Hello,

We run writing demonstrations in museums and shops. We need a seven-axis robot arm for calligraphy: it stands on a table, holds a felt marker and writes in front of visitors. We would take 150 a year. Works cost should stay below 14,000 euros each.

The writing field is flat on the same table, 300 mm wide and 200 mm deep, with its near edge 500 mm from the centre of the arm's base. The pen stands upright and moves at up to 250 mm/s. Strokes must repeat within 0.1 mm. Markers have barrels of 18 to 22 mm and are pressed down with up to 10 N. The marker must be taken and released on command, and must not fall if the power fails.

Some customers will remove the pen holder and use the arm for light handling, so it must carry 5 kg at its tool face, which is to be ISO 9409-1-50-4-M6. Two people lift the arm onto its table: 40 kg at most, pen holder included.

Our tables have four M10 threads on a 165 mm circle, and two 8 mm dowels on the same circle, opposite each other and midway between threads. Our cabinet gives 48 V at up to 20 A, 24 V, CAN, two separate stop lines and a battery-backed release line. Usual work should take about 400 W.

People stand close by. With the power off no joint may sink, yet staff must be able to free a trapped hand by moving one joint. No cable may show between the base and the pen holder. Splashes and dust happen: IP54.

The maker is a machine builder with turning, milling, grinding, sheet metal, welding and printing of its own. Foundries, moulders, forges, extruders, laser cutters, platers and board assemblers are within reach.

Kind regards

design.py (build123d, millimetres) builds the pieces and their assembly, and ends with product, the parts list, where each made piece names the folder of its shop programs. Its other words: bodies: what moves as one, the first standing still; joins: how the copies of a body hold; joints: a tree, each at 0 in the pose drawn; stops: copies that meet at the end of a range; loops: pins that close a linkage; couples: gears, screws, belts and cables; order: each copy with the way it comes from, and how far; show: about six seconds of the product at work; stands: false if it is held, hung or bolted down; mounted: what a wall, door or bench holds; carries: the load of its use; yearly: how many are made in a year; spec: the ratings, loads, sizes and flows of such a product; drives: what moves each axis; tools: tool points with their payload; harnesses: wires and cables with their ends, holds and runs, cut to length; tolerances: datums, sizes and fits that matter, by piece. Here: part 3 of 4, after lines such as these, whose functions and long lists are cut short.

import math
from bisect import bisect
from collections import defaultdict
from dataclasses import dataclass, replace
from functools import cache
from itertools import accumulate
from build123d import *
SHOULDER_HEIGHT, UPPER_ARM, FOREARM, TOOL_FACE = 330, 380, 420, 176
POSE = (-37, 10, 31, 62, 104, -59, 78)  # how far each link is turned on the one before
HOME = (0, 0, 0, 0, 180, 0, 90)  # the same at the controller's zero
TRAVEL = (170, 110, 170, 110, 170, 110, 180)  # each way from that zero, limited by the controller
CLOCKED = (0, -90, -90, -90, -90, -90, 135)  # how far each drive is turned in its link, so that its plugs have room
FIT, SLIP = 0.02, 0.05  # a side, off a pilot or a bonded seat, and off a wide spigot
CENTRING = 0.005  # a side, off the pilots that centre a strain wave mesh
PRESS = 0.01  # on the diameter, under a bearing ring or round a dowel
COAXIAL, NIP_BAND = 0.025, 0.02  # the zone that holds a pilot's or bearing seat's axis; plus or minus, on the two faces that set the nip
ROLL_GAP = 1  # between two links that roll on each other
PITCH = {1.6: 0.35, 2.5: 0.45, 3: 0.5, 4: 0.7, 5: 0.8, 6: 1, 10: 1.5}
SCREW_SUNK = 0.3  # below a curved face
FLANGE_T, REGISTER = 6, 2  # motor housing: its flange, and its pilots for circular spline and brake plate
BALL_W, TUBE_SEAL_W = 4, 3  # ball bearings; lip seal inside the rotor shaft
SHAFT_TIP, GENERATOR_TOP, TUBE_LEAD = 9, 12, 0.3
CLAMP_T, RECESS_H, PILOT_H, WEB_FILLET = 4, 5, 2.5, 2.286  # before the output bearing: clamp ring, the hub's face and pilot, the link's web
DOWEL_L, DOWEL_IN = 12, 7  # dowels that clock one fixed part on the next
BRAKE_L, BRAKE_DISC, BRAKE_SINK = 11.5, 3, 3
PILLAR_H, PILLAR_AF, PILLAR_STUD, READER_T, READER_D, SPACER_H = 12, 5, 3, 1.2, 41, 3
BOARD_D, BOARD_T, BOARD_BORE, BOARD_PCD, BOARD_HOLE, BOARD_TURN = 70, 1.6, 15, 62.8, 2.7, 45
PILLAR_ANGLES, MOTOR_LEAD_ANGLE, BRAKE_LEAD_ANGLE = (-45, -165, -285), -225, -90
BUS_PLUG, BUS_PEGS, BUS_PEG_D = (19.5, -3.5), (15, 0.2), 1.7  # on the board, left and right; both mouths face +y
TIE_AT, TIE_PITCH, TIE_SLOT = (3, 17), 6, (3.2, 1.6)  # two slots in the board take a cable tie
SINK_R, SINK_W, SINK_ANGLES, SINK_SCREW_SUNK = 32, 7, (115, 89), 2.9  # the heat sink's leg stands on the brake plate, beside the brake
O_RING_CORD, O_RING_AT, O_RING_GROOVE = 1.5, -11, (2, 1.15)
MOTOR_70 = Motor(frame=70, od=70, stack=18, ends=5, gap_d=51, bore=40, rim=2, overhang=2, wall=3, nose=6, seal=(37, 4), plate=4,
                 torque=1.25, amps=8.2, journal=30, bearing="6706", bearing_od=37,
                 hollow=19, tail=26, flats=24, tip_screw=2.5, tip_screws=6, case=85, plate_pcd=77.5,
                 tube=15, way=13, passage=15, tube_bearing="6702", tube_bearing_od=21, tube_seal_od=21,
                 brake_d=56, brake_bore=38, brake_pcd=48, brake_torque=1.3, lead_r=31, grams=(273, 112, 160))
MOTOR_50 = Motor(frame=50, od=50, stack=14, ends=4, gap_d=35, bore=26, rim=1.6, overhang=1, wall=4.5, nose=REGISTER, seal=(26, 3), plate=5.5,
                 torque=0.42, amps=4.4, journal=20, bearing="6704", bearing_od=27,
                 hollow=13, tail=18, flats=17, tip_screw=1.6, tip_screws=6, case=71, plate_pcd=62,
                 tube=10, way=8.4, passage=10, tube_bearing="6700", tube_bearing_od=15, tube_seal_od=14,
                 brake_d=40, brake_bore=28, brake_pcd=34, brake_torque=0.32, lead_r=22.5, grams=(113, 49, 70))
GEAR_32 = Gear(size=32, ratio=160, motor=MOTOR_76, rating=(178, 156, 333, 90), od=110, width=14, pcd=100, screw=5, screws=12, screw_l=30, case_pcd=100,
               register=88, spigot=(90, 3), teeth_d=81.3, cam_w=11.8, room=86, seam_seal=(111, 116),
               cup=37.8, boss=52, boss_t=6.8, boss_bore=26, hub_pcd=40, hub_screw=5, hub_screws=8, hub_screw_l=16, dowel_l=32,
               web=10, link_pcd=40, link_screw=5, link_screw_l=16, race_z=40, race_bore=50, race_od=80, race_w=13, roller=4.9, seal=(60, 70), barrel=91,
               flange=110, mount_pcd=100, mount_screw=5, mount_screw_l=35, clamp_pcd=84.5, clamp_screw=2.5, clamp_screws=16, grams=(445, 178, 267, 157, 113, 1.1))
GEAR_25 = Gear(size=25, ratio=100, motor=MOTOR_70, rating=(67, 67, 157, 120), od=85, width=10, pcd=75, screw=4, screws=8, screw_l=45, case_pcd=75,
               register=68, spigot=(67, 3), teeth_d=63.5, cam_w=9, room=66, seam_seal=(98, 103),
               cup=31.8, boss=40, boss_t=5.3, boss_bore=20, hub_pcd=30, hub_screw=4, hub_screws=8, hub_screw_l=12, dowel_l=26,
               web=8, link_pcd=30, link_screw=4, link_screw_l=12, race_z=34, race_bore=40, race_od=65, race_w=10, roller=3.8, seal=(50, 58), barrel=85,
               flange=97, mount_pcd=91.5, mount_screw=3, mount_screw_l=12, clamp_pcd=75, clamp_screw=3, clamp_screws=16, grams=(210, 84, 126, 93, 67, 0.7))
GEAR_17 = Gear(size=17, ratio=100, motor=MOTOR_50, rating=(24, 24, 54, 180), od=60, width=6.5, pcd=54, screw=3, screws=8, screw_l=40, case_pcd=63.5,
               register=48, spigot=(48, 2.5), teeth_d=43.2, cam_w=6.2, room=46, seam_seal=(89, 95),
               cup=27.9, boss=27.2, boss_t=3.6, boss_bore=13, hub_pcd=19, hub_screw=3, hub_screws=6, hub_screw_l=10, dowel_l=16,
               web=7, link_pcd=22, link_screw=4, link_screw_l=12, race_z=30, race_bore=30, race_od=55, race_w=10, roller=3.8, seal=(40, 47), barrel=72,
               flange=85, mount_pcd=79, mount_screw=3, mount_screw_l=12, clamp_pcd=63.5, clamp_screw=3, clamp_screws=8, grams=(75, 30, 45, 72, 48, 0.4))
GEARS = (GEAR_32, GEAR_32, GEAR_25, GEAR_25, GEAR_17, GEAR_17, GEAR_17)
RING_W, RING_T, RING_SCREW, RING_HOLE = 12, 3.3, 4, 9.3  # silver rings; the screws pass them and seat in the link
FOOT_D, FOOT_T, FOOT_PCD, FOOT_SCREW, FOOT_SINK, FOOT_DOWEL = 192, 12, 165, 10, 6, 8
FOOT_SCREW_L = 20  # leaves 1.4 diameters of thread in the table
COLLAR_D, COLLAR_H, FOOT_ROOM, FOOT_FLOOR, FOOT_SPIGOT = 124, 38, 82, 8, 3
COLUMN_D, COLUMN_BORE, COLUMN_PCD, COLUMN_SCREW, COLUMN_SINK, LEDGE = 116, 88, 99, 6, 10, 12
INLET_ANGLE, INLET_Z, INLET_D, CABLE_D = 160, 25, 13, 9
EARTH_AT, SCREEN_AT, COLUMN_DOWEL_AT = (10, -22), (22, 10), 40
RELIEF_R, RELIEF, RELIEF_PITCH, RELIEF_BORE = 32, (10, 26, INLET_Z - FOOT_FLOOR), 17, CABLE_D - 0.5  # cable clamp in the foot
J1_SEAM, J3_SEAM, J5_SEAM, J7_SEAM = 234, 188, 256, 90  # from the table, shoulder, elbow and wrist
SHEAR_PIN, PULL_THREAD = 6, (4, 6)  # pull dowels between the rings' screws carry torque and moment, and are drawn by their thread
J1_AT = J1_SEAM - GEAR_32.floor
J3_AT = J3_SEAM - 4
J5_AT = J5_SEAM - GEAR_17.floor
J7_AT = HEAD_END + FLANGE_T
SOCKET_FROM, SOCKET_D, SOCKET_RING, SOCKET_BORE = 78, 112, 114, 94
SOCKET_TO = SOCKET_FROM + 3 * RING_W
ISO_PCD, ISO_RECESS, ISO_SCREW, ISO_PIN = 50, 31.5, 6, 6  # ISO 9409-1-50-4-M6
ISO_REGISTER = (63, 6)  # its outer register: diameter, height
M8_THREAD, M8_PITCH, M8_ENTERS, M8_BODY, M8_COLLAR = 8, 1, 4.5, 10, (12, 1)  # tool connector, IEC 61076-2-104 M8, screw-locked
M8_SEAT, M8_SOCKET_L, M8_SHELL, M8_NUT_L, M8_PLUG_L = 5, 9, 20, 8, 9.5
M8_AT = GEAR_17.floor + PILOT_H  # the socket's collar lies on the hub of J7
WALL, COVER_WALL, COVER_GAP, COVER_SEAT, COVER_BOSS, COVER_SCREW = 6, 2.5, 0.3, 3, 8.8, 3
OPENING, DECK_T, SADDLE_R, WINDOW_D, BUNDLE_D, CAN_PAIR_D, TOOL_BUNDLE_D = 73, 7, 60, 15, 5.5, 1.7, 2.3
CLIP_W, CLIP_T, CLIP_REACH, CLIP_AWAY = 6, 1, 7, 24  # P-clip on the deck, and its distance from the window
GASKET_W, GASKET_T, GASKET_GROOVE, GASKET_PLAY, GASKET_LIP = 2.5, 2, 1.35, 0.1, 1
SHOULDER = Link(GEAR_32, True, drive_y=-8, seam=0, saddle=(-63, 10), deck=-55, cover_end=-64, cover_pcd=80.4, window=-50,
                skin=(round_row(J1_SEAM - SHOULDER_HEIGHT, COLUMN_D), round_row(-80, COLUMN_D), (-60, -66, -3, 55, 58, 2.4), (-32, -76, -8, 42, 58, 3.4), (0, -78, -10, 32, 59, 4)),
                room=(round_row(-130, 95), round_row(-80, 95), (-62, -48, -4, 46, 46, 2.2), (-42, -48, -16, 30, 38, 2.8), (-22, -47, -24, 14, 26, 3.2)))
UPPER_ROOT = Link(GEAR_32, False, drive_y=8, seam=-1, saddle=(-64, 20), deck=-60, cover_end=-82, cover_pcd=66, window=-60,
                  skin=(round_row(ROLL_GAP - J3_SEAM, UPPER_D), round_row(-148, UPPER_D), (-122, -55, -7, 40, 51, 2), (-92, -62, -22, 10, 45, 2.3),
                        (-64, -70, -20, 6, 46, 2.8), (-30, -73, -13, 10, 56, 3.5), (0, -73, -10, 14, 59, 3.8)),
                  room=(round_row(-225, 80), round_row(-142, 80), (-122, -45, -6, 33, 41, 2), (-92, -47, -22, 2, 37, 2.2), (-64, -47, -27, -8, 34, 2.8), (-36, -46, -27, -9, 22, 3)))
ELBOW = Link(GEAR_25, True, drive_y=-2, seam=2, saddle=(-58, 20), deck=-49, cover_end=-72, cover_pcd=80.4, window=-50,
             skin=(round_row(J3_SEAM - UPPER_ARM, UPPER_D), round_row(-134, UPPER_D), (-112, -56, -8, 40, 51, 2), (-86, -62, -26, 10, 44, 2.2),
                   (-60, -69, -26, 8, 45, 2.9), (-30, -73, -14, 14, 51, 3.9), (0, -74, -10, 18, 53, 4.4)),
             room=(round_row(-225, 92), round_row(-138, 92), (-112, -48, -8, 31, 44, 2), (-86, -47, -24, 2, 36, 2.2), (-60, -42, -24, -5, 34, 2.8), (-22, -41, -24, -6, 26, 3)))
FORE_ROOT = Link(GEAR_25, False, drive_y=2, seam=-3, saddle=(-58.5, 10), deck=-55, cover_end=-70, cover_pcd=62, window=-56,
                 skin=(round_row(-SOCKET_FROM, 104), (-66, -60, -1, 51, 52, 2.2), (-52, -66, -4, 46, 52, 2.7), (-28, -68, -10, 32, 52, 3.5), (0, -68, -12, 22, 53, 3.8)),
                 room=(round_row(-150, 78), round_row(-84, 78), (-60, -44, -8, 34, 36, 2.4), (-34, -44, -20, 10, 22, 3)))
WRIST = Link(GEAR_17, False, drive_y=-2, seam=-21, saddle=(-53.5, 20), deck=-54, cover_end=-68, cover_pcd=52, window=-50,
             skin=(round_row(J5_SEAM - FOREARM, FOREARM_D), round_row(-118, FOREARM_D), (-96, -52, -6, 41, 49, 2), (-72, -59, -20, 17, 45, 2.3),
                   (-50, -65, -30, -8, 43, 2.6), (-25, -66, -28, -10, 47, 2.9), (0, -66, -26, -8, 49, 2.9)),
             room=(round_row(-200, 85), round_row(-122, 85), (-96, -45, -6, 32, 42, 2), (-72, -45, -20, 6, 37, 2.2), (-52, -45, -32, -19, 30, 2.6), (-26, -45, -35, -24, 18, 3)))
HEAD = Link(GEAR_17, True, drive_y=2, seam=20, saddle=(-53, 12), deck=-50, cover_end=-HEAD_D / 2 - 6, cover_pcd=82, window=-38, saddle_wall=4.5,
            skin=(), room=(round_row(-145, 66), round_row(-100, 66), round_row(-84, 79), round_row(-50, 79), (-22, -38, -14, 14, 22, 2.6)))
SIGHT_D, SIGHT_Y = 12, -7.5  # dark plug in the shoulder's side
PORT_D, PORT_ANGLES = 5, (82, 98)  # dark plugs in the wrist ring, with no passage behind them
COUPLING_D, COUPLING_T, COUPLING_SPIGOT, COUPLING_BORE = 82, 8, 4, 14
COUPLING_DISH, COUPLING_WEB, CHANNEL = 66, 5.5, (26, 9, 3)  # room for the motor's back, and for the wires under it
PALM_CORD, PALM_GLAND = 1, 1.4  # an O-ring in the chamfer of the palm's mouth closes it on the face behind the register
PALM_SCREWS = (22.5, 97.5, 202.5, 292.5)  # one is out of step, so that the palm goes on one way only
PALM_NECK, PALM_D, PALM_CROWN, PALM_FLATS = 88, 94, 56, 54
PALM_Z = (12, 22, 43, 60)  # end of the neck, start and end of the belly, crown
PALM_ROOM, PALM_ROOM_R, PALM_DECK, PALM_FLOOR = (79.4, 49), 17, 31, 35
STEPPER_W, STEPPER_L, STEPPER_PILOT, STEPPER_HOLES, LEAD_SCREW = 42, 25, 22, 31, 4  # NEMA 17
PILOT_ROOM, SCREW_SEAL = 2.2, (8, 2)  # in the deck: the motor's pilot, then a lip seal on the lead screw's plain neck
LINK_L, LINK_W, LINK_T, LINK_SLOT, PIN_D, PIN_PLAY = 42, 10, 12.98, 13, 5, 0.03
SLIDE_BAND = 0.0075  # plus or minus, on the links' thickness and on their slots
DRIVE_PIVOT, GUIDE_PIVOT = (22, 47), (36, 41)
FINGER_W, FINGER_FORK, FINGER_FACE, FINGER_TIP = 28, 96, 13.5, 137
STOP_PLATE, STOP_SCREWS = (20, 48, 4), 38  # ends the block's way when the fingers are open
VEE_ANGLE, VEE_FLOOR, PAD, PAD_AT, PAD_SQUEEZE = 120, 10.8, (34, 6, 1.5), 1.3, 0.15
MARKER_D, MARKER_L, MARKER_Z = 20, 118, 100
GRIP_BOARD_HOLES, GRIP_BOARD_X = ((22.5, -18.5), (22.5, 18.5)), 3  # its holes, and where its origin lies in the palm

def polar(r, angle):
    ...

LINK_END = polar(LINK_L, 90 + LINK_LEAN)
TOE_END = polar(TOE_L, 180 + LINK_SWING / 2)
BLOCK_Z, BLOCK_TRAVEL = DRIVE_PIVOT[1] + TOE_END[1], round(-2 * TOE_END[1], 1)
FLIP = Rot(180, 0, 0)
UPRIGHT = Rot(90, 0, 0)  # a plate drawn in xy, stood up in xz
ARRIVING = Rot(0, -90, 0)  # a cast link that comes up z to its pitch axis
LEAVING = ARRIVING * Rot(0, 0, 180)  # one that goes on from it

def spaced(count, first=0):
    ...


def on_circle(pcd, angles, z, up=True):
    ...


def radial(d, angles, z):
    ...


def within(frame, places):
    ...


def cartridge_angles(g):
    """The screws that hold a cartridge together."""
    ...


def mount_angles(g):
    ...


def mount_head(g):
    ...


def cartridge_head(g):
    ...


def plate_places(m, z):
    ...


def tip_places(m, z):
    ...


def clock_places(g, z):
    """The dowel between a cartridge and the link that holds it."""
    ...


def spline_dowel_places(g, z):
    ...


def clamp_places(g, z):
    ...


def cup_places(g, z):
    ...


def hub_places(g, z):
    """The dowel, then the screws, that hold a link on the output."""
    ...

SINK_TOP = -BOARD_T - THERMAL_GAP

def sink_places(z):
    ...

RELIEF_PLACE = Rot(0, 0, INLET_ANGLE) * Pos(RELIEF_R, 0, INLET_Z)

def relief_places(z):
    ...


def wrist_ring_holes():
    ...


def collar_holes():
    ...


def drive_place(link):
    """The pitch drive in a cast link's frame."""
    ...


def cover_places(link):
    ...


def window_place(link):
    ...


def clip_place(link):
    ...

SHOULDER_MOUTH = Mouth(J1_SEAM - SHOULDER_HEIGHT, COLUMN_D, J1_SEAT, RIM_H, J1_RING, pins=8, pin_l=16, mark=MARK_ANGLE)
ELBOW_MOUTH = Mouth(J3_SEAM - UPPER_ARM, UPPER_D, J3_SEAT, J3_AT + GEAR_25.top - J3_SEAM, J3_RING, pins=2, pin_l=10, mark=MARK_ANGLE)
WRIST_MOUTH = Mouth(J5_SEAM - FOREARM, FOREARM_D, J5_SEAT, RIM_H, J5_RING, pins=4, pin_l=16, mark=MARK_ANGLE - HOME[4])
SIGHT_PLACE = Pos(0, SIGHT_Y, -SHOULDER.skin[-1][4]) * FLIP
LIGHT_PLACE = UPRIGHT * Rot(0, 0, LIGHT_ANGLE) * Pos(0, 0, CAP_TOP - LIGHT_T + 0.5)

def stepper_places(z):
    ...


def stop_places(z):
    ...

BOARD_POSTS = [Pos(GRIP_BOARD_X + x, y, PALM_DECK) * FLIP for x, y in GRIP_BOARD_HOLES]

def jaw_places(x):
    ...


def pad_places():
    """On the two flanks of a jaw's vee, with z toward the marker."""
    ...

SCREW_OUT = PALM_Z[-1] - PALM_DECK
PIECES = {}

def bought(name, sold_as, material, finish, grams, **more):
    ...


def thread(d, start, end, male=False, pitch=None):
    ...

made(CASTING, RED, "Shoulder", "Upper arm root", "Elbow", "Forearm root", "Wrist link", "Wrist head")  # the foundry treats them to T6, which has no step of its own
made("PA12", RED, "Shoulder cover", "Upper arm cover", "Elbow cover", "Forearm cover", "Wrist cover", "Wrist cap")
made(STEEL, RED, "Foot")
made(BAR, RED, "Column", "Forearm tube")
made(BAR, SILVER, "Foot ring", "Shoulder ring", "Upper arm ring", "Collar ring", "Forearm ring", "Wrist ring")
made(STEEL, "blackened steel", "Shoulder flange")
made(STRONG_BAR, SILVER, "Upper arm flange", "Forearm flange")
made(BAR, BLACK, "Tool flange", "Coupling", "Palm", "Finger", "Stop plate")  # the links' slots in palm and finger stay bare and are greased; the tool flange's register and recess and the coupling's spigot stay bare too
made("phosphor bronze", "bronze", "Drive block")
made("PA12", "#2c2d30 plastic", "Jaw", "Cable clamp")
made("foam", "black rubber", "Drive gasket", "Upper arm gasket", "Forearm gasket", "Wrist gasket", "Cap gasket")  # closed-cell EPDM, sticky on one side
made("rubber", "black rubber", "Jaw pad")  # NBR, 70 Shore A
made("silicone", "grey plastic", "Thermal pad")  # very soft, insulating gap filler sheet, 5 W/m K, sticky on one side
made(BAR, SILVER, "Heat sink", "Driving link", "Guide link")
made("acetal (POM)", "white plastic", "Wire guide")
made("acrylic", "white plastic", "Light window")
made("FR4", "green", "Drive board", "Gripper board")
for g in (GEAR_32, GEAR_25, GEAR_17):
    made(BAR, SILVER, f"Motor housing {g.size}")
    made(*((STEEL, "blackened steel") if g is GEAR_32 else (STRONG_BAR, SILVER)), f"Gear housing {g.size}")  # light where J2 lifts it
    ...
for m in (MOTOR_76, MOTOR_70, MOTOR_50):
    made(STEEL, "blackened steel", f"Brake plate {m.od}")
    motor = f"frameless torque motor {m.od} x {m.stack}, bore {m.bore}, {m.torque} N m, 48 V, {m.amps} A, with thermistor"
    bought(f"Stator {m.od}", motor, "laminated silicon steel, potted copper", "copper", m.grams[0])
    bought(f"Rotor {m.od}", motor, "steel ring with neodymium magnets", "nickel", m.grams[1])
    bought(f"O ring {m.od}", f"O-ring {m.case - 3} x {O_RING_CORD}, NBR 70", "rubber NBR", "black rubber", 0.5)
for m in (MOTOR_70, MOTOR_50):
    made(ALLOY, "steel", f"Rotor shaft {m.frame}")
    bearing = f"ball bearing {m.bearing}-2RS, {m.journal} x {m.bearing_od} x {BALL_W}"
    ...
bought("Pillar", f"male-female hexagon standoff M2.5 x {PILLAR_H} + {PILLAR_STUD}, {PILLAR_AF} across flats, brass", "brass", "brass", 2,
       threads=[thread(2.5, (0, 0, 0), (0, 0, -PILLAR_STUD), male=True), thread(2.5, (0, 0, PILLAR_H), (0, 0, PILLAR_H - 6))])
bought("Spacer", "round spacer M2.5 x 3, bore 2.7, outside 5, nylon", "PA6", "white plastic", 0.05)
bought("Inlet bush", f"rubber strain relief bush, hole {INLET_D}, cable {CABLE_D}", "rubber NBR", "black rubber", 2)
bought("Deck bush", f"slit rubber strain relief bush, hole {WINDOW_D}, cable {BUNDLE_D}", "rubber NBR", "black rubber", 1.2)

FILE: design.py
bought("Wire clip", f"nylon P-clip for a {BUNDLE_D} mm bundle, M3", "PA6", "black plastic", 0.3)
bought("Tool socket", "M8 4-pole panel socket, 30 V 4 A, IP67, knurled press-in body, potted PTFE leads, back shell with cable grip", "brass", "nickel", 3,
       threads=[thread(M8_THREAD, (0, 0, M8_COLLAR[1]), (0, 0, M8_COLLAR[1] - M8_ENTERS - 0.5), pitch=M8_PITCH)])
bought("Tool plug", "M8 4-pole short cable plug, 30 V 4 A, IP67, knurled coupling screw, solder cups", "brass", "nickel", 4,
       threads=[thread(M8_THREAD, (0, 0, 0), (0, 0, -M8_ENTERS), male=True, pitch=M8_PITCH)])
for length in (10, 16):
    bought(f"Shear pin {SHEAR_PIN}x{length}", f"pull dowel {SHEAR_PIN} x {length}, m6, hardened stainless, with an inside thread M{PULL_THREAD[0]} and an air flat",
           "stainless steel 420", "stainless steel", length / 6)
bought("Sight plug", f"rubber blanking plug {SIGHT_D}", "rubber NBR", "black rubber", 1)
bought("Port plug", f"rubber blanking plug {PORT_D}", "rubber NBR", "black rubber", 0.2)
STEPPER = f"lead screw stepper motor NEMA 17 x {STEPPER_L}, 0.2 N m, 1 A, M{LEAD_SCREW} x {SCREW_OUT}"
bought("Gripper motor", STEPPER, "steel", "black paint", 180, threads=[thread(3, p.position, p.position - (0, 0, 5)) for p in stepper_places(0)])
bought("Lead screw", STEPPER, "stainless steel", "stainless steel", 5, threads=[thread(LEAD_SCREW, (0, 0, PILOT_ROOM + SCREW_SEAL[1]), (0, 0, SCREW_OUT), male=True)])
bought("Lead screw seal", f"slim rotary lip seal {LEAD_SCREW} x {SCREW_SEAL[0]} x {SCREW_SEAL[1]}, NBR", "rubber NBR", "black rubber", 0.2)
bought("Palm O ring", f"O-ring {COUPLING_D - 2} x {PALM_CORD}, NBR 70", "rubber NBR", "black rubber", 0.25)
bought("Marker", f"felt marker {MARKER_D} x {MARKER_L}", "PP", "#e2eee4 plastic", 18, prop=True)

# ---------------------------------------------------------------- sizes that are held closer than the general tolerance

TOLERANCES = {}


def on_skin(d, z):
    return [round(d / 2, 3), 0, round(z, 3)]


def sized(d, z, size, **more):
    return {"at": on_skin(d, z), "size": size, **more}


def toleranced(name, *features, **more):
    TOLERANCES[name] = {"general": "ISO 2768-mK", "features": list(features), **more}


for g in (GEAR_32, GEAR_25, GEAR_17):  # the datums are the face that a piece seats on and its register
    m = g.motor
    toleranced(f"Motor housing {g.size}", register := sized(g.register - 2 * CENTRING, REGISTER / 4, "js6"),
               sized(m.bearing_od, m.front_bearing + BALL_W / 2, "H6", position=COAXIAL), sized(m.od + 2 * FIT, m.stack_low, "H6", position=COAXIAL),
               datums=[on_skin(g.register + 1, 0), register["at"]])
    toleranced(f"Brake plate {m.od}", register := sized(m.od + 2 * (FIT - CENTRING), m.case_end + REGISTER / 2, "js6"),
               sized(m.bearing_od, m.rear_bearing + BALL_W / 2, "H6", position=COAXIAL),
               datums=[on_skin(m.od + 2, m.case_end), register["at"]])
    toleranced(f"Gear housing {g.size}", register := sized(g.spigot[0], g.width + g.spigot[1] / 2, "H6"), sized(g.race_od, g.race_z + g.race_w / 2, "H6", position=COAXIAL),
               {"at": on_skin(g.race_od - 2, g.race_z), "place": NIP_BAND}, {"at": on_skin(g.race_od + 2, g.rim), "place": NIP_BAND},
               datums=[on_skin(g.spigot[0] + 2, g.width), register["at"]])
    toleranced(f"Output hub {g.size}", register := sized(g.race_bore + PRESS, g.race_z + g.race_w / 2, "h6"),
               sized(g.boss_bore - 2 * CENTRING, g.cup - PILOT_H / 2, "h6", position=COAXIAL), sized(m.tube - 2 * PRESS, g.race_z, "JS6"),
               datums=[on_skin(g.race_bore + 2, g.race_z), register["at"]])
    toleranced(f"Cable tube {g.size}", sized(m.tube, 0, "h5"))

for m in (MOTOR_70, MOTOR_50):
    toleranced(f"Rotor shaft {m.frame}", sized(m.tube_bearing_od - PRESS, m.shaft_end + BALL_W / 2, "JS6"))

toleranced("Tool flange", *[sized(d, TOOL_FACE - J7_AT - ISO_REGISTER[1] / 2, size) for d, size in ((ISO_REGISTER[0], "h8"), (ISO_RECESS, "H7"))])

LINK_MIDDLE = [round(v / 2, 3) for v in LINK_END]
for link_name in ("Driving link", "Guide link"):  # here and in the slots, the datums are the opposite flank and a pin's hole
    toleranced(link_name, {"at": [*LINK_MIDDLE, LINK_T / 2], "place": SLIDE_BAND}, datums=[[*LINK_MIDDLE, -LINK_T / 2], on_skin(PIN_D + PIN_PLAY, 0)])
toleranced("Palm", {"at": [29, LINK_SLOT / 2, 52], "place": SLIDE_BAND},
           datums=[[29, -LINK_SLOT / 2, 52], [DRIVE_PIVOT[0] + (PIN_D - PRESS) / 2, 20, DRIVE_PIVOT[1]]])
toleranced("Finger", {"at": [26, 86, LINK_SLOT / 2], "place": SLIDE_BAND},
           datums=[[26, 86, -LINK_SLOT / 2], [round(DRIVE_PIVOT[0] + LINK_END[0] + (PIN_D - PRESS) / 2, 3), round(DRIVE_PIVOT[1] + LINK_END[1], 3), 10]])


BASE = Pos(0, 0, FOOT_SCREW_L - FOOT_T + FOOT_SINK)  # the table's top; the tips of the foot's screws, inside the table, are the lowest point
TURRET = BASE * Rot(0, 0, POSE[0])
AT_SHOULDER = TURRET * Pos(0, 0, SHOULDER_HEIGHT)
UPPER = AT_SHOULDER * Rot(0, POSE[1], 0)
UPPER_ROLLED = UPPER * Rot(0, 0, POSE[2])
AT_ELBOW = UPPER_ROLLED * Pos(0, 0, UPPER_ARM)
FORE = AT_ELBOW * Rot(0, POSE[3], 0)
FORE_ROLLED = FORE * Rot(0, 0, POSE[4])
AT_WRIST = FORE_ROLLED * Pos(0, 0, FOREARM)
HAND = AT_WRIST * Rot(0, POSE[5], 0)
HAND_ROLLED = HAND * Rot(0, 0, POSE[6])
TOOL = HAND_ROLLED * Pos(0, 0, TOOL_FACE)
CAST = {SHOULDER: AT_SHOULDER * ARRIVING, UPPER_ROOT: UPPER * LEAVING, ELBOW: AT_ELBOW * ARRIVING,
        FORE_ROOT: FORE * LEAVING, WRIST: AT_WRIST * ARRIVING, HEAD: HAND * LEAVING}
CASTINGS = dict(zip(CAST, ("Shoulder-1", "Upper arm root-1", "Elbow-1", "Forearm root-1", "Wrist link-1", "Wrist head-1")))
BUSHED, CLIPPED = (SHOULDER, ELBOW), (UPPER_ROOT, FORE_ROOT, WRIST)  # how the bus is held on the deck
LINKS = ("base", "shoulder", "upper arm", "elbow", "forearm", "wrist", "head", "tool")

# J6 sits in the head, output toward the forearm.
SEATS = (BASE * Pos(0, 0, J1_AT), CAST[SHOULDER] * drive_place(SHOULDER), UPPER * Pos(0, 0, J3_AT), CAST[ELBOW] * drive_place(ELBOW),
         FORE * Pos(0, 0, J5_AT), CAST[HEAD] * drive_place(HEAD), HAND * Pos(0, 0, J7_AT))
SEAM_FACES = (J1_SEAM - ROLL_GAP - J1_AT, SHOULDER.seam - SHOULDER.drive_y, J3_SEAM - ROLL_GAP - J3_AT, ELBOW.seam - ELBOW.drive_y,
              J5_SEAM - ROLL_GAP - J5_AT, HEAD.seam - HEAD.drive_y, J7_SEAM - J7_AT)  # along each drive, where the link that holds it ends
CARTRIDGE = {n: seat * Rot(0, 0, turn) for n, (seat, turn) in enumerate(zip(SEATS, CLOCKED), 1)}
OUTPUT = {1: TURRET * Pos(0, 0, J1_AT), 2: CAST[UPPER_ROOT] * drive_place(UPPER_ROOT), 3: UPPER_ROLLED * Pos(0, 0, J3_AT), 4: CAST[FORE_ROOT] * drive_place(FORE_ROOT),
          5: FORE_ROLLED * Pos(0, 0, J5_AT), 6: CAST[WRIST] * drive_place(WRIST), 7: HAND_ROLLED * Pos(0, 0, J7_AT)}

# ---------------------------------------------------------------- copies, joins and order of assembly

PLACES, BODIES, JOINS, ORDER, JOINTS, LOOPS, COUPLES, DRIVES = defaultdict(list), {link: [] for link in LINKS}, [], [], [], [], [], []
FRONT, REAR = (0, 0, 1), (0, 0, -1)


def point(frame, *at):
    return [round(v, 3) for v in (frame * Pos(*(at or (0, 0, 0)))).position]


def way(frame, *along):
    return [round(v, 6) for v in (frame * Pos(*along)).position - frame.position]


def fit(piece, place, body):
    """Places a copy of the piece on a body and gives its name."""
    PLACES[piece].append(place)
    name = f"{piece}-{len(PLACES[piece])}"
    BODIES.setdefault(body, []).append(name)
    return name


def joined(name, other, how):
    JOINS.append([name, other, how])
    return name


def put(frame, side, travel, *names):
    return {"put": list(names), "from": way(frame, *side), "travel": travel}


def group(name, first, *steps):
    ORDER.append({"group": name, "steps": [{"put": [first]}, *steps]})
    return "@" + name


def standard(kind, sold_as, size):
    PIECES[f"{kind} {size}"] = {"bought": f"{sold_as} {size}"}
    return f"{kind} {size}"


def screws(d, length, frame, places, body, sunk=False, travel=20):
    """One step for screws that go in side by side."""
    piece = standard("Sunk screw", "ISO10642", f"M{d}x{length}") if sunk else standard("Cap screw", "ISO4762", f"M{d}x{length}")
    return put(frame * places[0], FRONT, length + travel, *[fit(piece, frame * place, body) for place in places])


def ring_screws(d, length, frame, places, body, finish="zinc steel"):
    steps = [screws(d, length, frame, [place], body, sunk=True) for place in places]
    PIECES[f"Sunk screw M{d}x{length}"]["finish"] = finish
    return steps


def dowel(d, length, place, body, pressed_in):
    return joined(fit(standard("Dowel", "ISO2338", f"{d}x{length}"), place, body), pressed_in, "press")


def hinge(name, on, moves, frame, axis=FRONT, **more):
    JOINTS.append({"name": name, "type": "hinge", "on": on, "moves": moves, "at": point(frame), "axis": way(frame, *axis), **more})


def board_place(n):
    """The component side of board n."""
    return CARTRIDGE[n] * Pos(0, 0, GEARS[n - 1].motor.board_back) * Rot(0, 0, BOARD_TURN) * FLIP

def build_cartridge(n):
    """Builds drive n on the bench, and gives the copies that wires go to.

    Anaerobic flange sealant closes the circular spline's two faces and the nip under the clamp ring. The ring nut goes on with threadlocker.
    The screws through the spline are tightened crosswise, in three steps, while the shaft is turned slowly.
    """
    g, at, out, joint = GEARS[n - 1], CARTRIDGE[n], OUTPUT[n], f"J{n}"
    m, spinning = g.motor, f"{joint} rotor"
    fixed, moving = (LINKS[n], LINKS[n - 1]) if n == 6 else (LINKS[n - 1], LINKS[n])

    shaft = fit(f"Rotor shaft {m.frame}", at, spinning)
    rotor = joined(fit(f"Rotor {m.od}", at, spinning), shaft, "glue")
    front, rear = [(joined(fit(f"Shaft bearing inner ring {m.frame}", at * Pos(0, 0, z), spinning), shaft, "press"), fit(f"Shaft bearing outer ring {m.frame}", at * Pos(0, 0, z), fixed))
                   for z in (m.front_bearing, m.rear_bearing)]
    tail = at * Pos(0, 0, m.shaft_end)
    steady = joined(fit(f"Tube bearing outer ring {m.frame}", tail, spinning), shaft, "press"), fit(f"Tube bearing inner ring {m.frame}", tail, moving)
    spindle = group(f"{joint} shaft", shaft, put(at, REAR, 50, rotor), put(at, FRONT, 20, *front), put(at, REAR, 25, *rear), put(at, REAR, 15, *steady),
                    put(at, FRONT, 10, joined(fit(f"Tube seal {m.frame}", at * Pos(0, 0, SHAFT_TIP - TUBE_SEAL_W), spinning), shaft, "press")))

    case, hub = fit(f"Gear housing {g.size}", at, fixed), fit(f"Output hub {g.size}", out, moving)
    race = (joined(fit(f"Output bearing inner ring {g.size}", at * Pos(0, 0, g.race_z), moving), hub, "press"), fit(f"Output bearing outer ring {g.size}", at * Pos(0, 0, g.race_z), fixed))
    pin = dowel(g.link_screw, g.dowel_l, out * hub_places(g, g.floor + 0.6 * g.web - g.dowel_l)[0], moving, hub)
    tube = joined(fit(f"Cable tube {g.size}", out, moving), hub, "press")
    shims = [put(at, side, 15, fit(f"Friction shim {g.size}", out * Pos(0, 0, z), moving)) for side, z in ((REAR, g.cup), (FRONT, g.hub_front))]
    socket = [bush("Tool socket", out * Pos(0, 0, M8_AT), moving, hub)] if n == 7 else []  # pressed while the hub's back lies on a sleeve round the tube
    output = group(f"{joint} output", hub, put(at, FRONT, 30, *race), put(at, FRONT, 20, fit(f"Ring nut {g.size}", out, moving)), put(at, FRONT, 40, pin), *shims,
                   put(at, REAR, 30, tube), *socket)
    gearing = group(f"{joint} gearing", case, put(at, FRONT, 120, output), put(at, REAR, 100, flexspline := fit(f"Flexspline {g.size}", out, moving)),
                    screws(g.hub_screw, g.hub_screw_l, out, cup_places(g, g.cup - g.boss_t), moving, travel=80), put(at, REAR, 80, fit(f"Circular spline {g.size}", at, fixed)))
    clamp = fit(f"Clamp ring {g.size}", at, fixed)
    sealed_clamp = group(f"{joint} clamp", clamp, put(at, FRONT, 10, joined(fit(f"Output seal {g.size}", at * Pos(0, 0, g.out + CLAMP_T) * FLIP, fixed), clamp, "press")))
    plate = fit(f"Brake plate {m.od}", at, fixed)
    lined_plate = group(f"{joint} plate", plate, bush(f"Lead sleeve {m.frame}", at * Pos(*polar(m.lead_r, MOTOR_LEAD_ANGLE), m.plate_back), fixed, plate))
    board = fit("Drive board", board_place(n) * Pos(0, 0, -BOARD_T), fixed)
    spacers = [fit("Spacer", at * place, fixed) for place in on_circle(BOARD_PCD, PILLAR_ANGLES, m.board_front)]
    lining = put(at, FRONT, 10, fit("Wire guide", board_place(n), fixed)) if m is MOTOR_50 else bush("Tube grommet 70", board_place(n), fixed, board)
    boards = group(f"{joint} boards", board, lining, put(at, FRONT, 10, *spacers), put(at, FRONT, 10, joined(fit(f"Encoder reader {m.frame}", at, fixed), board, "solder")))
    cooling = []
    if m.heat_sink:
        sink = fit("Heat sink", board_place(n), fixed)
        cooling = [put(at, REAR, 25, sink), screws(2.5, 16, board_place(n), sink_places(SINK_TOP - SINK_SCREW_SUNK), fixed),
                   put(at, REAR, 10, joined(fit("Thermal pad", board_place(n) * Pos(0, 0, SINK_TOP), fixed), sink, "glue"))]

    housing = fit(f"Motor housing {g.size}", at, fixed)
    stator, brake = joined(fit(f"Stator {m.od}", at, fixed), housing, "glue"), fit(f"Brake body {m.frame}", at, fixed)
    group(joint, housing,
          *[put(at, FRONT, 20, dowel(g.screw, DOWEL_L, at * place, fixed, housing)) for place in spline_dowel_places(g, -DOWEL_L / 2) if g.pinned],
          put(at, FRONT, 10, joined(fit(f"Input seal {m.frame}", at * Pos(0, 0, m.seal_low), fixed), housing, "press")),
          put(at, REAR, 40, stator), put(at, REAR, 60, spindle),
          put(at, REAR, 20, fit(f"End shim {m.frame}", at, fixed)), put(at, REAR, 25, lined_plate),
          screws(3, 10, at, plate_places(m, m.plate_back), fixed),
          put(at, REAR, 20, fit(f"Brake disc {m.frame}", at, spinning), brake),
          screws(2.5, 12, at, on_circle(m.brake_pcd, PILLAR_ANGLES, m.brake_back + BRAKE_SINK, up=False), fixed),
          put(at, REAR, 15, joined(fit(f"Motor encoder ring {m.frame}", at, spinning), shaft, "glue")),
          put(at, FRONT, 20, generator := fit(f"Wave generator {g.size}", at, spinning)),
          screws(m.tip_screw, 8, at, tip_places(m, GENERATOR_TOP), spinning),
          put(at, FRONT, 80, gearing), screws(g.screw, g.screw_l, at, on_circle(g.case_pcd, cartridge_angles(g), cartridge_head(g)), fixed, travel=40),
          put(at, FRONT, 20, sealed_clamp), screws(g.clamp_screw, 10, at, clamp_places(g, g.out + CLAMP_T), fixed, sunk=True),
          put(at, REAR, 15, joined(fit(f"Output encoder ring {m.frame}", out, moving), tube, "glue")),
          put(at, REAR, 25, *[fit("Pillar", at * place, fixed) for place in on_circle(BOARD_PCD, PILLAR_ANGLES, m.plate_back, up=False)]),
          *cooling, put(at, REAR, 15, boards), screws(2.5, 10, at, on_circle(BOARD_PCD, PILLAR_ANGLES, m.board_back, up=False), fixed),
          put(at, REAR, 60, last := fit(f"O ring {m.od}", at * Pos(0, 0, O_RING_AT), fixed)))

    turned = POSE[n - 1] - HOME[n - 1]
    hinge(joint, LINKS[n - 1], LINKS[n], at * Pos(0, 0, g.race_z + g.race_w / 2), REAR if n == 6 else FRONT, range=[-TRAVEL[n - 1] - turned, TRAVEL[n - 1] - turned])
    hinge(spinning, fixed, spinning, at * Pos(0, 0, m.stack_top))
    COUPLES.append({"follows": spinning, "drive": joint, "ratio": -g.ratio, "between": [generator, flexspline], "unit": True})
    DRIVES.append({"joint": joint, "by": [stator, rotor], "rated": g.rating[1], "peak": g.rating[2], "speed": g.rating[3], "brake": True})
    return {"board": board, "stator": stator, "brake": brake, "last": last}


def mount_cartridge(n, link, body):
    g, at = GEARS[n - 1], CARTRIDGE[n]
    clock = dowel(g.mount_screw, DOWEL_L, at * clock_places(g, -FLANGE_T - DOWEL_IN + 0.5)[0], body, link)
    fixing = screws(g.mount_screw, g.mount_screw_l, at, on_circle(g.mount_pcd, mount_angles(g), mount_head(g)), body, travel=60)
    WIRED[n]["mounted"] = fixing["put"][-1]
    seal = joined(fit(f"Seam seal {g.size}", at * Pos(0, 0, SEAM_FACES[n - 1]), body), "Wrist ring-1" if n == 7 else link, "glue")
    return [put(at, FRONT, 80, clock), put(at, FRONT, 130, f"@J{n}"), fixing, put(at, FRONT, 100, seal)]


def fasten_output(n, link, body):
    """Screws a link or flange to the hub of drive n."""
    g, out = GEARS[n - 1], OUTPUT[n]
    fixing = screws(g.link_screw, g.link_screw_l, out, hub_places(g, g.top - g.link_screw)[1:], body)
    return [fixing] if n == 7 else [fixing, bush(f"Tube grommet {g.motor.frame}", out * Pos(0, 0, g.top), body, link)]


def on_output(n, piece, place):
    link = fit(piece, place, LINKS[n])
    return [put(OUTPUT[n], FRONT, 130, link), *fasten_output(n, link, LINKS[n])]


def on_roll_flange(n, piece, link, mouth, ring, screw_l):
    end = CAST[link] * mouth.place
    ringed = group(f"ringed {piece.lower()}", fit(piece, CAST[link], LINKS[n]), put(end, REAR, 20, joined(fit(ring, end, LINKS[n]), CASTINGS[link], "glue")))
    pins = [bush(f"Shear pin {SHEAR_PIN}x{mouth.pin_l}", end * place, LINKS[n], CASTINGS[link]) for place in radial(mouth.ring - 2 * SCREW_SUNK, spaced(mouth.pins), RING_W / 2)]
    return [put(end, FRONT, 70, ringed), *ring_screws(RING_SCREW, screw_l, CAST[link], mouth.holes()[0].at, LINKS[n]), *pins]


def bush(piece, place, body, pressed_in):
    return put(place, FRONT, 25, joined(fit(piece, place, body), pressed_in, "press"))


def line_window(link, body):
    return bush("Tube grommet 70", CAST[link] * window_place(link), body, CASTINGS[link])


def close_cover(link, piece, gasket, body, *more):
    shell, seat = fit(piece, CAST[link], body), CAST[link] * Pos(0, link.deck + GASKET_T - GASKET_GROOVE, 0) * UPRIGHT
    cover = group(piece.lower(), shell, put(seat, REAR, 10, joined(fit(gasket, seat, body), shell, "glue")), *more)
    held = [bush("Deck bush", CAST[link] * window_place(link), body, CASTINGS[link])] if link in BUSHED else []
    if link in CLIPPED:
        clip = CAST[link] * clip_place(link)
        held = [put(clip, FRONT, 20, fit("Wire clip", clip, body)), screws(COVER_SCREW, 8, clip, [Pos(0, CLIP_REACH, 2 * CLIP_T)], body)]
    return [*held, put(CAST[link] * UPRIGHT, FRONT, 40, cover), screws(COVER_SCREW, 8, CAST[link], [place * Pos(0, 0, COVER_SEAT) for place in cover_places(link)], body)]


def build_finger(side, frame):
    """A parallelogram keeps the finger upright; the drive block rocks its inner link."""
    bodies = f"{side} driving link", f"{side} guide link"
    pivots = [frame * UPRIGHT * Pos(*pivot) for pivot in (DRIVE_PIVOT, GUIDE_PIVOT)]
    links = [fit(piece, pivot, body) for piece, pivot, body in zip(("Driving link", "Guide link"), pivots, bodies)]
    finger = fit("Finger", frame * UPRIGHT, f"{side} finger")
    jawed = group(f"{side} finger", finger, put(frame, (-1, 0, 0), 10, jaw := fit("Jaw", frame, f"{side} finger")),
                  screws(3, 8, frame, jaw_places(VEE_FLOOR), f"{side} finger", sunk=True),
                  *[put(frame, (-1, 0, 0), 20, joined(fit("Jaw pad", frame * place, f"{side} finger"), jaw, "glue")) for place in pad_places()])
    for body, pivot in zip(bodies, pivots):
        hinge(body, "tool", body, pivot)
    hinge(f"{side} finger", bodies[0], f"{side} finger", pivots[0] * Pos(*LINK_END))
    LOOPS.append({"between": [bodies[1], f"{side} finger"], "at": point(pivots[1], *LINK_END), "axis": way(pivots[1], *FRONT)})
    LOOPS.append({"between": ["drive block", bodies[0]], "type": "slot", "at": point(pivots[0], *TOE_END), "axis": way(pivots[0], *FRONT), "along": way(frame, 1, 0, 0)})
    return [*[put(frame, (1, 0, 0), 50, link) for link in links],
            put(pivots[0], FRONT, 70, *[dowel(PIN_D, 50, pivot * Pos(0, 0, -25), "tool", "Palm-1") for pivot in pivots]),
            put(frame, FRONT, 30, jawed),
            put(pivots[0], FRONT, 40, *[dowel(PIN_D, FINGER_W, pivot * Pos(*LINK_END, -FINGER_W / 2), f"{side} finger", finger) for pivot in pivots])]


WIRED = {n: build_cartridge(n) for n in CARTRIDGE}

column = group("column", fit("Column", BASE, "base"), put(BASE, REAR, 20, joined(fit("Foot ring", BASE * Pos(0, 0, COLLAR_H), "base"), "Column-1", "glue")), *mount_cartridge(1, "Column-1", "base"))
barrel = group("forearm barrel", fit("Forearm tube", FORE, "forearm"),
               put(FORE, REAR, 20, joined(fit("Collar ring", FORE * Pos(0, 0, SOCKET_FROM), "forearm"), "Forearm tube-1", "glue")),
               put(FORE, FRONT, 160, joined(fit("Collar ring", FORE * Pos(0, 0, SOCKET_TO - RING_W) * Rot(0, 0, 45), "forearm"), "Forearm tube-1", "glue")))
joined("Forearm tube-1", "Forearm root-1", "glue")  # bonded and screwed; no service opens this joint
WRIST_RING = HAND * Pos(0, 0, J7_SEAM - RING_W)
head = group("head", fit("Wrist head", CAST[HEAD], "head"), put(HAND, FRONT, 20, joined(fit("Wrist ring", WRIST_RING, "head"), "Wrist head-1", "glue")),
             *[bush("Port plug", place, "head", "Wrist ring-1") for place in within(WRIST_RING, wrist_ring_holes()[0].at)],
             *mount_cartridge(6, "Wrist head-1", "head"))
glazing = put(CAST[HEAD] * UPRIGHT, FRONT, 10, joined(fit("Light window", CAST[HEAD] * LIGHT_PLACE, "head"), "Wrist cap-1", "glue"))
TOOL_PLUG = OUTPUT[7] * Pos(0, 0, M8_AT + M8_COLLAR[1])
coupling = group("coupling", fit("Coupling", TOOL, "tool"), put(TOOL, REAR, 20, dowel(ISO_PIN, DOWEL_L, TOOL * Pos(-ISO_PCD / 2, 0, -DOWEL_L / 2), "tool", "Coupling-1")))
gripper = group("gripper", fit("Palm", TOOL, "tool"), put(TOOL, REAR, 40, joined(fit("Lead screw seal", TOOL * Pos(0, 0, PALM_DECK + PILOT_ROOM), "tool"), "Palm-1", "press")),
                put(TOOL, FRONT, 40, fit("Drive block", TOOL * Pos(0, 0, BLOCK_Z), "drive block")),
                put(TOOL, REAR, 70, fit("Gripper motor", TOOL * Pos(0, 0, PALM_DECK), "tool"), fit("Lead screw", TOOL * Pos(0, 0, PALM_DECK), "lead screw")),
                screws(3, 8, TOOL, stepper_places(PALM_FLOOR), "tool", travel=30),
                put(TOOL, REAR, 40, *[fit("Spacer", TOOL * place, "tool") for place in BOARD_POSTS]),
                put(TOOL, REAR, 40, fit("Gripper board", TOOL * Pos(GRIP_BOARD_X, 0, PALM_DECK - SPACER_H) * FLIP, "tool")),
                screws(2.5, 10, TOOL, [place * Pos(0, 0, SPACER_H + BOARD_T) for place in BOARD_POSTS], "tool", travel=30),
                *build_finger("upper", TOOL), *build_finger("lower", TOOL * Rot(0, 0, 180)),
                put(TOOL, (0, 1, 0), 60, fit("Stop plate", TOOL * Pos(0, 0, PALM_Z[-1]), "tool")),
                *ring_screws(3, 10, TOOL, stop_places(PALM_Z[-1] + STOP_PLATE[2]), "tool", finish="blackened steel"))
table_screws = screws(FOOT_SCREW, FOOT_SCREW_L, BASE, on_circle(FOOT_PCD, spaced(4), FOOT_T - FOOT_SINK), "base")
PIECES[f"Cap screw M{FOOT_SCREW}x{FOOT_SCREW_L}"]["finish"] = "zinc steel"
INLET, CABLE_CLAMP = BASE * radial(COLLAR_D, [INLET_ANGLE], INLET_Z)[0], BASE * RELIEF_PLACE

ORDER += [
    {"put": [fit("Foot", BASE, "base")]},
    bush("Inlet bush", INLET, "base", "Foot-1"),
    put(BASE, FRONT, 40, fit("Cable clamp", CABLE_CLAMP * FLIP, "base")), put(BASE, FRONT, 40, fit("Cable clamp", CABLE_CLAMP, "base")),
    screws(4, 40, CABLE_CLAMP, relief_places(RELIEF[2]), "base"), screws(4, 8, BASE, [Pos(*at, FOOT_FLOOR + 0.8) for at in (EARTH_AT, SCREEN_AT)], "base"),
    put(BASE, FRONT, 20, dowel(5, DOWEL_L, BASE * on_circle(COLUMN_PCD, [COLUMN_DOWEL_AT], COLLAR_H - DOWEL_IN + 0.5)[0], "base", "Foot-1")),
    put(BASE, FRONT, 30, column), screws(COLUMN_SCREW, 40, BASE, on_circle(COLUMN_PCD, spaced(6, 10), COLUMN_SINK, up=False), "base"), table_screws,
    *on_output(1, "Shoulder flange", OUTPUT[1]), *on_roll_flange(1, "Shoulder", SHOULDER, SHOULDER_MOUTH, "Shoulder ring", 12), *mount_cartridge(2, "Shoulder-1", "shoulder"),
    bush("Sight plug", CAST[SHOULDER] * SIGHT_PLACE, "shoulder", "Shoulder-1"),
    *on_output(2, "Upper arm root", CAST[UPPER_ROOT]), line_window(UPPER_ROOT, "upper arm"), *mount_cartridge(3, "Upper arm root-1", "upper arm"),
    *on_output(3, "Upper arm flange", OUTPUT[3]), *on_roll_flange(3, "Elbow", ELBOW, ELBOW_MOUTH, "Upper arm ring", 8), *mount_cartridge(4, "Elbow-1", "elbow"),
    *on_output(4, "Forearm root", CAST[FORE_ROOT]), line_window(FORE_ROOT, "forearm"), put(FORE, FRONT, 50, barrel), *ring_screws(RING_SCREW, 14, FORE, collar_holes().at, "forearm"),
    *mount_cartridge(5, "Forearm tube-1", "forearm"),
    *on_output(5, "Forearm flange", OUTPUT[5]), *on_roll_flange(5, "Wrist link", WRIST, WRIST_MOUTH, "Forearm ring", 12), line_window(WRIST, "wrist"),
    put(OUTPUT[6], REAR, 120, head), *fasten_output(6, "Wrist link-1", "wrist"), *mount_cartridge(7, "Wrist head-1", "head"), *on_output(7, "Tool flange", OUTPUT[7]),
    put(TOOL, FRONT, 20, fit("Tool plug", TOOL_PLUG, "tool")),
    put(TOOL, FRONT, 20, coupling), screws(ISO_SCREW, 16, TOOL, on_circle(ISO_PCD, spaced(4, 45), COUPLING_WEB), "tool", sunk=True),
    put(TOOL, FRONT, 20, fit("Palm O ring", TOOL * Pos(0, 0, PALM_CORD / 2 - ISO_REGISTER[1]), "tool")),
    put(TOOL, FRONT, 30, gripper), *ring_screws(3, 8, TOOL, radial(PALM_NECK - 2 * SCREW_SUNK, PALM_SCREWS, COUPLING_T / 2), "tool", finish="blackened steel"),
    *close_cover(SHOULDER, "Shoulder cover", "Drive gasket", "shoulder"),
    *close_cover(UPPER_ROOT, "Upper arm cover", "Upper arm gasket", "upper arm"),
    *close_cover(ELBOW, "Elbow cover", "Drive gasket", "elbow"),
    *close_cover(FORE_ROOT, "Forearm cover", "Forearm gasket", "forearm"),
    *close_cover(WRIST, "Wrist cover", "Wrist gasket", "wrist"),
    *close_cover(HEAD, "Wrist cap", "Cap gasket", "head", glazing),
    put(TOOL, FRONT, 50, fit("Marker", TOOL * Pos(0, 0, MARKER_Z), "lower finger")),  # both jaws grip it, and it drops when they open
]

JOINTS.append({"name": "grip", "type": "slide", "on": "tool", "moves": "drive block", "at": point(TOOL, 0, 0, BLOCK_Z), "axis": way(TOOL, *FRONT), "range": [0, BLOCK_TRAVEL]})
hinge("lead screw", "tool", "lead screw", TOOL * Pos(0, 0, PALM_DECK))
COUPLES.append({"follows": "lead screw", "drive": "grip", "ratio": -360 / PITCH[LEAD_SCREW], "between": ["Lead screw-1", "Drive block-1"]})
# At 8 mm/s, 686 rpm on 24 V, the stepper keeps about 0.12 N m. With a friction of 0.15 the screw takes 0.085 at 200 N and 0.10 at 240 N.
DRIVES.append({"joint": "grip", "by": ["Gripper motor-1", "Lead screw-1"], "rated": 200, "peak": 240, "speed": 8})

# ---------------------------------------------------------------- wiring
# Rails, all from the control cabinet through the base cable:
#   +48V, 20 A: the seven bridges, which share 960 W. J1, J2 and J4 together, each at its rated torque and speed, take all of it.
#   +24V, 2 A: controllers, encoders and the tool.
#   STOP_A and STOP_B, 24 V: the two channels of the cabinet's stop relay. STOP_A feeds the brakes, 1.2 A.
#   RESCUE, 24 V, 0.5 A: dead unless the cabinet's brake release key is held, and backed by a battery there.
# When either channel opens, each board cuts its brake's current and its gate drive without its controller. No motor can feed these lines.
# With the stop pressed or the mains off, RESCUE feeds the controllers and the brakes, but enables no gate drive. The one joint that is chosen
# at the key is freed, and can be pushed by hand; its controller brakes it again if it runs away.
# The cabinet, which is left out, holds the fuses (20 A, and 2 A in each of the others), the braking resistor and the near end resistor of CAN.
# The bus goes from board to board through the joints' tubes and ends at J7, where SW1 is closed for the far end resistor.
# On each drive board: the motor's leads are soldered into J3 and the encoder reader's pins into J5; the brake plugs into J4, behind
# a fuse of 0.5 A, and the winding's thermistor into J6. J7 is the tool's port: 24 V at 1.5 A behind a resettable fuse, and RS-485.
# Each board's lamp is for the bench; only that of J6 lies under a window.

BUS_AMPS = (20, 18, 13, 9, 6, 4, 2)  # the most that the controller allows on +48V, into each board
TIE_LOOP, FREE = 38, {1: (212, 56), 2: (185, 200), 3: (252, 56), 4: (170, 285), 5: (285, 158), 6: (50, 140)}  # before and behind the deck
SPARE = {UPPER_ROOT: ((-82, -30, -24), (-102, -8, -26), (-115, 14, -8), (-122, 14, 24)),  # a loop behind each roll drive, so that it is plugged in outside its bore
         FORE_ROOT: ((-92, -28, 12), (-120, -32, -18), (-130, 4, -38), (-142, 37, -4), (-152, 16, 33)),
         HEAD: ((-47, 8, 22), (-53, -22, 12), (-59, -28, -12))}
LEADS = {70: (22, 31, 15), 50: (25, 32, 22)}  # motor, thermistor, brake
TOOL_AMPS = 1.5
TOOL_WIRES = (("TOOL_24V", "AWG24 PTFE flex orange", TOOL_AMPS), ("GND", "AWG24 PTFE flex black", TOOL_AMPS),
              ("TOOL_A", "AWG26 PTFE flex yellow", 0.05), ("TOOL_B", "AWG26 PTFE flex green", 0.05))
M8_PINS = {"TOOL_24V": 1, "TOOL_A": 2, "GND": 3, "TOOL_B": 4}  # IEC 61076-2-104


def bus_pins(n):
    """Pin, net, gauge, colour and amps of the wires into board n. GND also returns +24V and STOP_A."""
    logic, brakes = 2, 1.2
    share, back = BUS_AMPS[n - 1] / 4, (BUS_AMPS[n - 1] + logic + brakes) / 4
    rows = (*[("+48V", 20, "red", share)] * 4, ("+24V", 24, "orange", logic), ("STOP_A", 24, "violet", brakes), ("CANH", 26, "yellow", 0.05),
            *[("GND", 20, "black", back)] * 4, ("RESCUE", 26, "white", 0.5), ("STOP_B", 26, "grey", 0.01), ("CANL", 26, "green", 0.05))
    return [(pin, *row) for pin, row in enumerate(rows, 1)]


def bus_wires(n, start, grade):
    """From an end to the plug of board n: single wires, and CAN as a twisted pair of its own."""
    singles = [[net, f"{start}.{pin}", f"in.{pin}", f"AWG{gauge} {grade} {colour}", amps] for pin, net, gauge, colour, amps in bus_pins(n) if not net.startswith("CAN")]
    pair = [[net, str(pin), str(pin), colour, amps] for pin, net, _, colour, amps in bus_pins(n) if net.startswith("CAN")]
    return singles, {"kind": "2x0.14 PTFE robot cable, twisted pair for torsion, 120 ohm", "d": CAN_PAIR_D, "from": start, "to": "in", "cores": pair}


def plug(n, ref, **more):
    return {"board": WIRED[n]["board"], "ref": ref, **more}


def bus_plug(n, ref, **more):
    return plug(n, ref, fitted_in_place=True, keyed="both sockets carry the same nets, so the plugs may change places", **more)


def board_tie(n, d=BUNDLE_D, **more):
    """Takes the joint's twist off the plug."""
    return {"tie": WIRED[n]["board"], "at": point(board_place(n), *TIE_AT, d / 2 + 0.2), "along": way(board_place(n), 0, -1, 0), **more}


def round_to_tie(n):
    """The loop from plug J2 of board n."""
    return point(board_place(n), (BUS_PLUG[0] + TIE_AT[0]) / 2, TIE_AT[1] + 11, 4.5)


def through_tube(n):
    """From the tie on board n, through the hollow shaft to the output."""
    return [point(board_place(n), 1.5, 6, 4.5), point(board_place(n), 0, -1, -4), point(CARTRIDGE[n]), point(CARTRIDGE[n], 0, 0, GEARS[n - 1].floor - 5)]


def bus_harness(n, link):
    """From board n to the next. It is held on both sides of each joint: on the board, and on the next link's deck."""
    frame, window, deck, (before, behind) = CAST[link], link.window, link.deck, FREE[n]
    neck, mouth = point(frame, window - 14, deck + 26, 0), point(frame, window, deck + 3, 0)
    late = {"after": "@head" if link is WRIST else WIRED[n + 1]["mounted"]} if n % 2 else {}
    spare = [point(frame, *at) for at in SPARE.get(link, ())]
    holds = {} if link is HEAD else {"tie": board_tie(n)}
    start = [TIE_LOOP, round_to_tie(n), "tie", before, *through_tube(n)]
    if link in BUSHED:
        by = f"Deck bush-{BUSHED.index(link) + 1}"
        holds["deck"] = {"by": by, "at": point(frame, window, deck + 2.1, 0), "along": way(frame, 0, 1, 0), "after": by}
        run = [*start, neck, "deck", behind, point(board_place(n + 1), -16, 34, 4)]
    elif link in CLIPPED:
        by = f"Wire clip-{CLIPPED.index(link) + 1}"
        holds["deck"] = {"by": by, "at": point(frame * clip_place(link), 0, 0, BUNDLE_D / 2 + CLIP_T), "along": way(frame, 1, 0, 0), "after": by}
        run = [*start, "deck", behind, mouth, neck, *spare]
    if link is WRIST:  # it crosses J5 and J6
        holds["far tie"] = board_tie(6, **late)
        run = [*start, neck, mouth, "deck", behind, *through_tube(6)[::-1], "far tie", TIE_LOOP, round_to_tie(6)]
    if link is HEAD:
        run = [before + behind, point(board_place(6), -16, 28, 4), mouth, *spare]
    singles, pair = bus_wires(n + 1, "out", "PTFE flex")
    return {"name": f"Bus J{n} to J{n + 1}", "after": WIRED[n]["last"], "holds": holds, "runs": [{"via": ["out", *run, "in"], "cover": "twisted"}],
            "ends": {"out": bus_plug(n, "J1" if link is HEAD else "J2"), "in": bus_plug(n + 1, "J2" if link is WRIST else "J1", **late)},
            "wires": singles, "cables": [pair]}


def drive_leads(n):
    at, m, parts = CARTRIDGE[n], GEARS[n - 1].motor, WIRED[n]
    motor, brake, free = at * Rot(0, 0, MOTOR_LEAD_ANGLE), at * Rot(0, 0, BRAKE_LEAD_ANGLE), LEADS[m.frame]
    winding = {"on": parts["stator"], "by": "lead", "out": way(at, *REAR), "row": way(motor, 0, -1, 0)}
    return [{"name": f"Motor J{n}", "after": parts["last"],
             "ends": {"winding": {**winding, "at": point(motor, m.lead_r, 0, m.stack_low - m.ends), "pitch": 2.4}, "pads": plug(n, "J3", out=way(at, *FRONT))},
             "runs": [["winding", free[0], "pads"]],
             "wires": [[phase, f"winding.{k}", f"pads.{k}", f"AWG{20 if m is MOTOR_50 else 18} PTFE {colour}", m.amps]
                       for k, (phase, colour) in enumerate(zip("UVW", ("red", "white", "blue")), 1)]},
            {"name": f"Thermistor J{n}", "after": parts["last"],
             "ends": {"winding": {**winding, "at": point(motor, m.lead_r - 2, 0, m.stack_low - m.ends), "pitch": 1}, "plug": plug(n, "J6")},
             "runs": [["winding", free[1], point(motor, m.lead_r - 1, 5, m.plate_back - 6), "plug"]],
             "wires": [["T_MOTOR", "winding.1", "plug.1", "AWG30 PTFE yellow", 0.001], ["GND", "winding.2", "plug.2", "AWG30 PTFE black", 0.001]]},
            {"name": f"Brake J{n}", "after": parts["last"],
             "ends": {"coil": {"on": parts["brake"], "by": "lead", "at": point(brake, m.brake_d / 2, 0, m.brake_back + 6), "out": way(brake, 1, 0, 0), "row": way(brake, 0, 1, 0), "pitch": 1.25},
                      "plug": plug(n, "J4")},
             "runs": [["coil", free[2], "plug"]],
             "wires": [["COIL", "coil.1", "plug.1", "AWG26 PTFE red", 0.17], ["BRAKE", "coil.2", "plug.2", "AWG26 PTFE blue", 0.17]]}]


CABLE_END = (-255, -10, CABLE_D / 2)

BASE_TAILS, BASE_PAIR = bus_wires(1, "strip", "PTFE")
BASE_CABLE = {
    "name": "Base cable", "after": "Cable clamp-1",
    "ends": {"cabinet": {"by": "open", "at": point(BASE, *CABLE_END), "out": [1, 0.2, 0]},
             "strip": {"by": "strip", "at": point(INLET, 0, 0, -50), "along": way(INLET, *REAR)},
             "earth": {"on": "Foot-1", "by": "ring M4", "at": point(BASE, *EARTH_AT, FOOT_FLOOR), "out": [-0.5, 0.87, 0], "row": list(FRONT)},
             "screen": {"on": "Foot-1", "by": "ring M4", "at": point(BASE, *SCREEN_AT, FOOT_FLOOR), "out": [-0.94, -0.34, 0], "row": list(FRONT)},
             "in": bus_plug(1, "J1")},
    "holds": {"bush": {"by": "Inlet bush-1", "at": point(INLET, 0, 0, -7), "along": way(INLET, *REAR)},
              "clamp": {"by": "Cable clamp-2", "at": point(CABLE_CLAMP), "along": way(INLET, *REAR), "after": "Cable clamp-2"}},
    "runs": [["cabinet", 216, "bush", 23, "clamp", 20, "strip"], ["strip", 45, "earth"], ["strip", 45, "screen"],
             {"via": ["strip", 180, point(BASE, 25, 0, 55), point(BASE, 5, -25, 90), "in"], "cover": "twisted"}],  # long enough to plug in before the column is seated
    "cables": [{"kind": "16x0.5 screened PTFE robot cable, with a twisted pair for CAN and a drain wire", "d": CABLE_D, "from": "cabinet", "to": "strip",
                "cores": [*[[net, str(pin), str(pin), f"{colour} AWG{gauge} PTFE", amps] for pin, net, gauge, colour, amps in bus_pins(1)],
                          ["PE", "15", "15", "green-yellow 1.5 mm2", 0], ["SCREEN", "16", "16", "brown AWG22 PTFE", 0]]}, BASE_PAIR],
    "wires": [*BASE_TAILS, ["PE", "strip.15", "earth.1", "1.5 mm2 PTFE green-yellow"], ["SCREEN", "strip.16", "screen.1", "AWG22 PTFE brown"]]}
# The socket's leads go down the tube of J7 as it is pressed in. Shaft, encoder and board pass over their bare ends; then they get their housing and their tie.
TOOL_PORT = {
    "name": "Tool port", "after": WIRED[7]["last"],
    "ends": {"out": plug(7, "J7", fitted_in_place=True),
             "socket": {"on": "Tool socket-1", "by": "lead", "at": point(OUTPUT[7], 0, 0, M8_AT - M8_SOCKET_L), "out": way(TOOL, *REAR), "row": way(TOOL, 1, 0, 0), "pitch": 1.4}},
    "holds": {"tie": board_tie(7, d=TOOL_BUNDLE_D),
              "grip": {"by": "Tool socket-1", "at": point(OUTPUT[7], 0, 0, M8_AT - M8_SHELL + 1), "along": way(TOOL, *FRONT)}},
    "runs": [{"via": ["out", 12, "tie", 106, *through_tube(7)[:-1], "grip", 10, "socket"], "cover": "twisted"}],
    "wires": [[net, f"out.{pin}", f"socket.{M8_PINS[net]}", wire, amps] for pin, (net, wire, amps) in enumerate(TOOL_WIRES, 1)]}
GRIPPER_FEED = {
    "name": "Gripper feed", "after": "Tool plug-1",
    "ends": {"plug": {"on": "Tool plug-1", "by": "solder", "at": point(TOOL_PLUG, 0, 0, M8_PLUG_L), "out": way(TOOL, *FRONT), "row": way(TOOL, 0, 1, 0), "pitch": 1.4},
             "in": {"board": "Gripper board-1", "ref": "J1"}},
    "runs": [{"via": ["plug", 74, point(TOOL, 16, 0, 4.2), point(TOOL, 29, -3, 9), point(TOOL, 32, -14, 12), "in"], "cover": "twisted"}],
    "wires": [[net, f"plug.{M8_PINS[net]}", f"in.{pin}", wire, amps] for pin, (net, wire, amps) in enumerate(TOOL_WIRES, 1)]}
GRIPPER_LEADS = {
    "name": "Gripper motor", "after": "Gripper board-1",
    "ends": {"winding": {"on": "Gripper motor-1", "by": "lead", "at": point(TOOL, STEPPER_W / 2, 12.4, 11), "out": way(TOOL, 1, 0, 0), "row": way(TOOL, 0, 1, 0), "pitch": 1},
             "plug": {"board": "Gripper board-1", "ref": "J2"}},
    "runs": [["winding", 32, point(TOOL, 26, 0, 13), "plug"]],
    "wires": [[net, f"winding.{k}", f"plug.{k}", f"AWG28 PTFE {colour}", 1] for k, (net, colour) in enumerate(zip(("B2", "B1", "A1", "A2"), ("blue", "red", "black", "green")), 1)]}
HARNESSES = [BASE_CABLE, *[bus_harness(n, link) for n, link in enumerate(CAST, 1)], TOOL_PORT, GRIPPER_FEED, GRIPPER_LEADS, *[leads for n in CARTRIDGE for leads in drive_leads(n)]]


TAUGHT = (  # axis angles, seconds
    ((8.3, 22.2, -18.4, 103.3, 188.3, -55.8, 265.7), 1.6),  # over the paper
    ((8.2, 27.2, -18.4, 105.0, 190.9, -49.6, 265.6), 0.25),  # pen down
    ((3.2, 36.1, -12.0, 90.0, 188.6, -54.9, 263.1), 0.25),
    ((-1.2, 45.9, -5.6, 72.5, 184.6, -61.8, 260.9), 0.25),  # level stroke
    ((11.0, 33.2, -12.0, 89.6, 187.7, -58.0, 267.0), 0.35),  # lift
    ((11.0, 35.8, -12.0, 90.4, 188.6, -54.7, 267.0), 0.15),
    ((0.2, 35.7, -12.6, 90.7, 189.0, -54.6, 261.6), 0.3),
    ((-5.6, 30.2, -18.8, 100.6, 192.0, -51.2, 258.7), 0.3),  # stroke falling to the left
    ((1.3, 33.8, -12.0, 88.6, 187.8, -58.4, 262.1), 0.35),  # lift
    ((1.3, 36.3, -12.0, 89.5, 188.6, -55.1, 262.1), 0.15),
    ((-7.2, 42.3, -9.0, 79.0, 187.0, -59.2, 257.9), 0.25),
    ((-12.9, 51.3, -4.4, 63.0, 183.8, -65.8, 255.0), 0.25),  # stroke falling to the right
    ((-13.0, 48.1, -4.4, 61.2, 183.5, -70.8, 255.0), 0.25),  # lift
    (POSE, 1.5),
)
SHOW = [{"move": {f"J{n}": round(angle - start, 1) for n, (angle, start) in enumerate(zip(angles, POSE), 1)}, "seconds": seconds} for angles, seconds in TAUGHT]
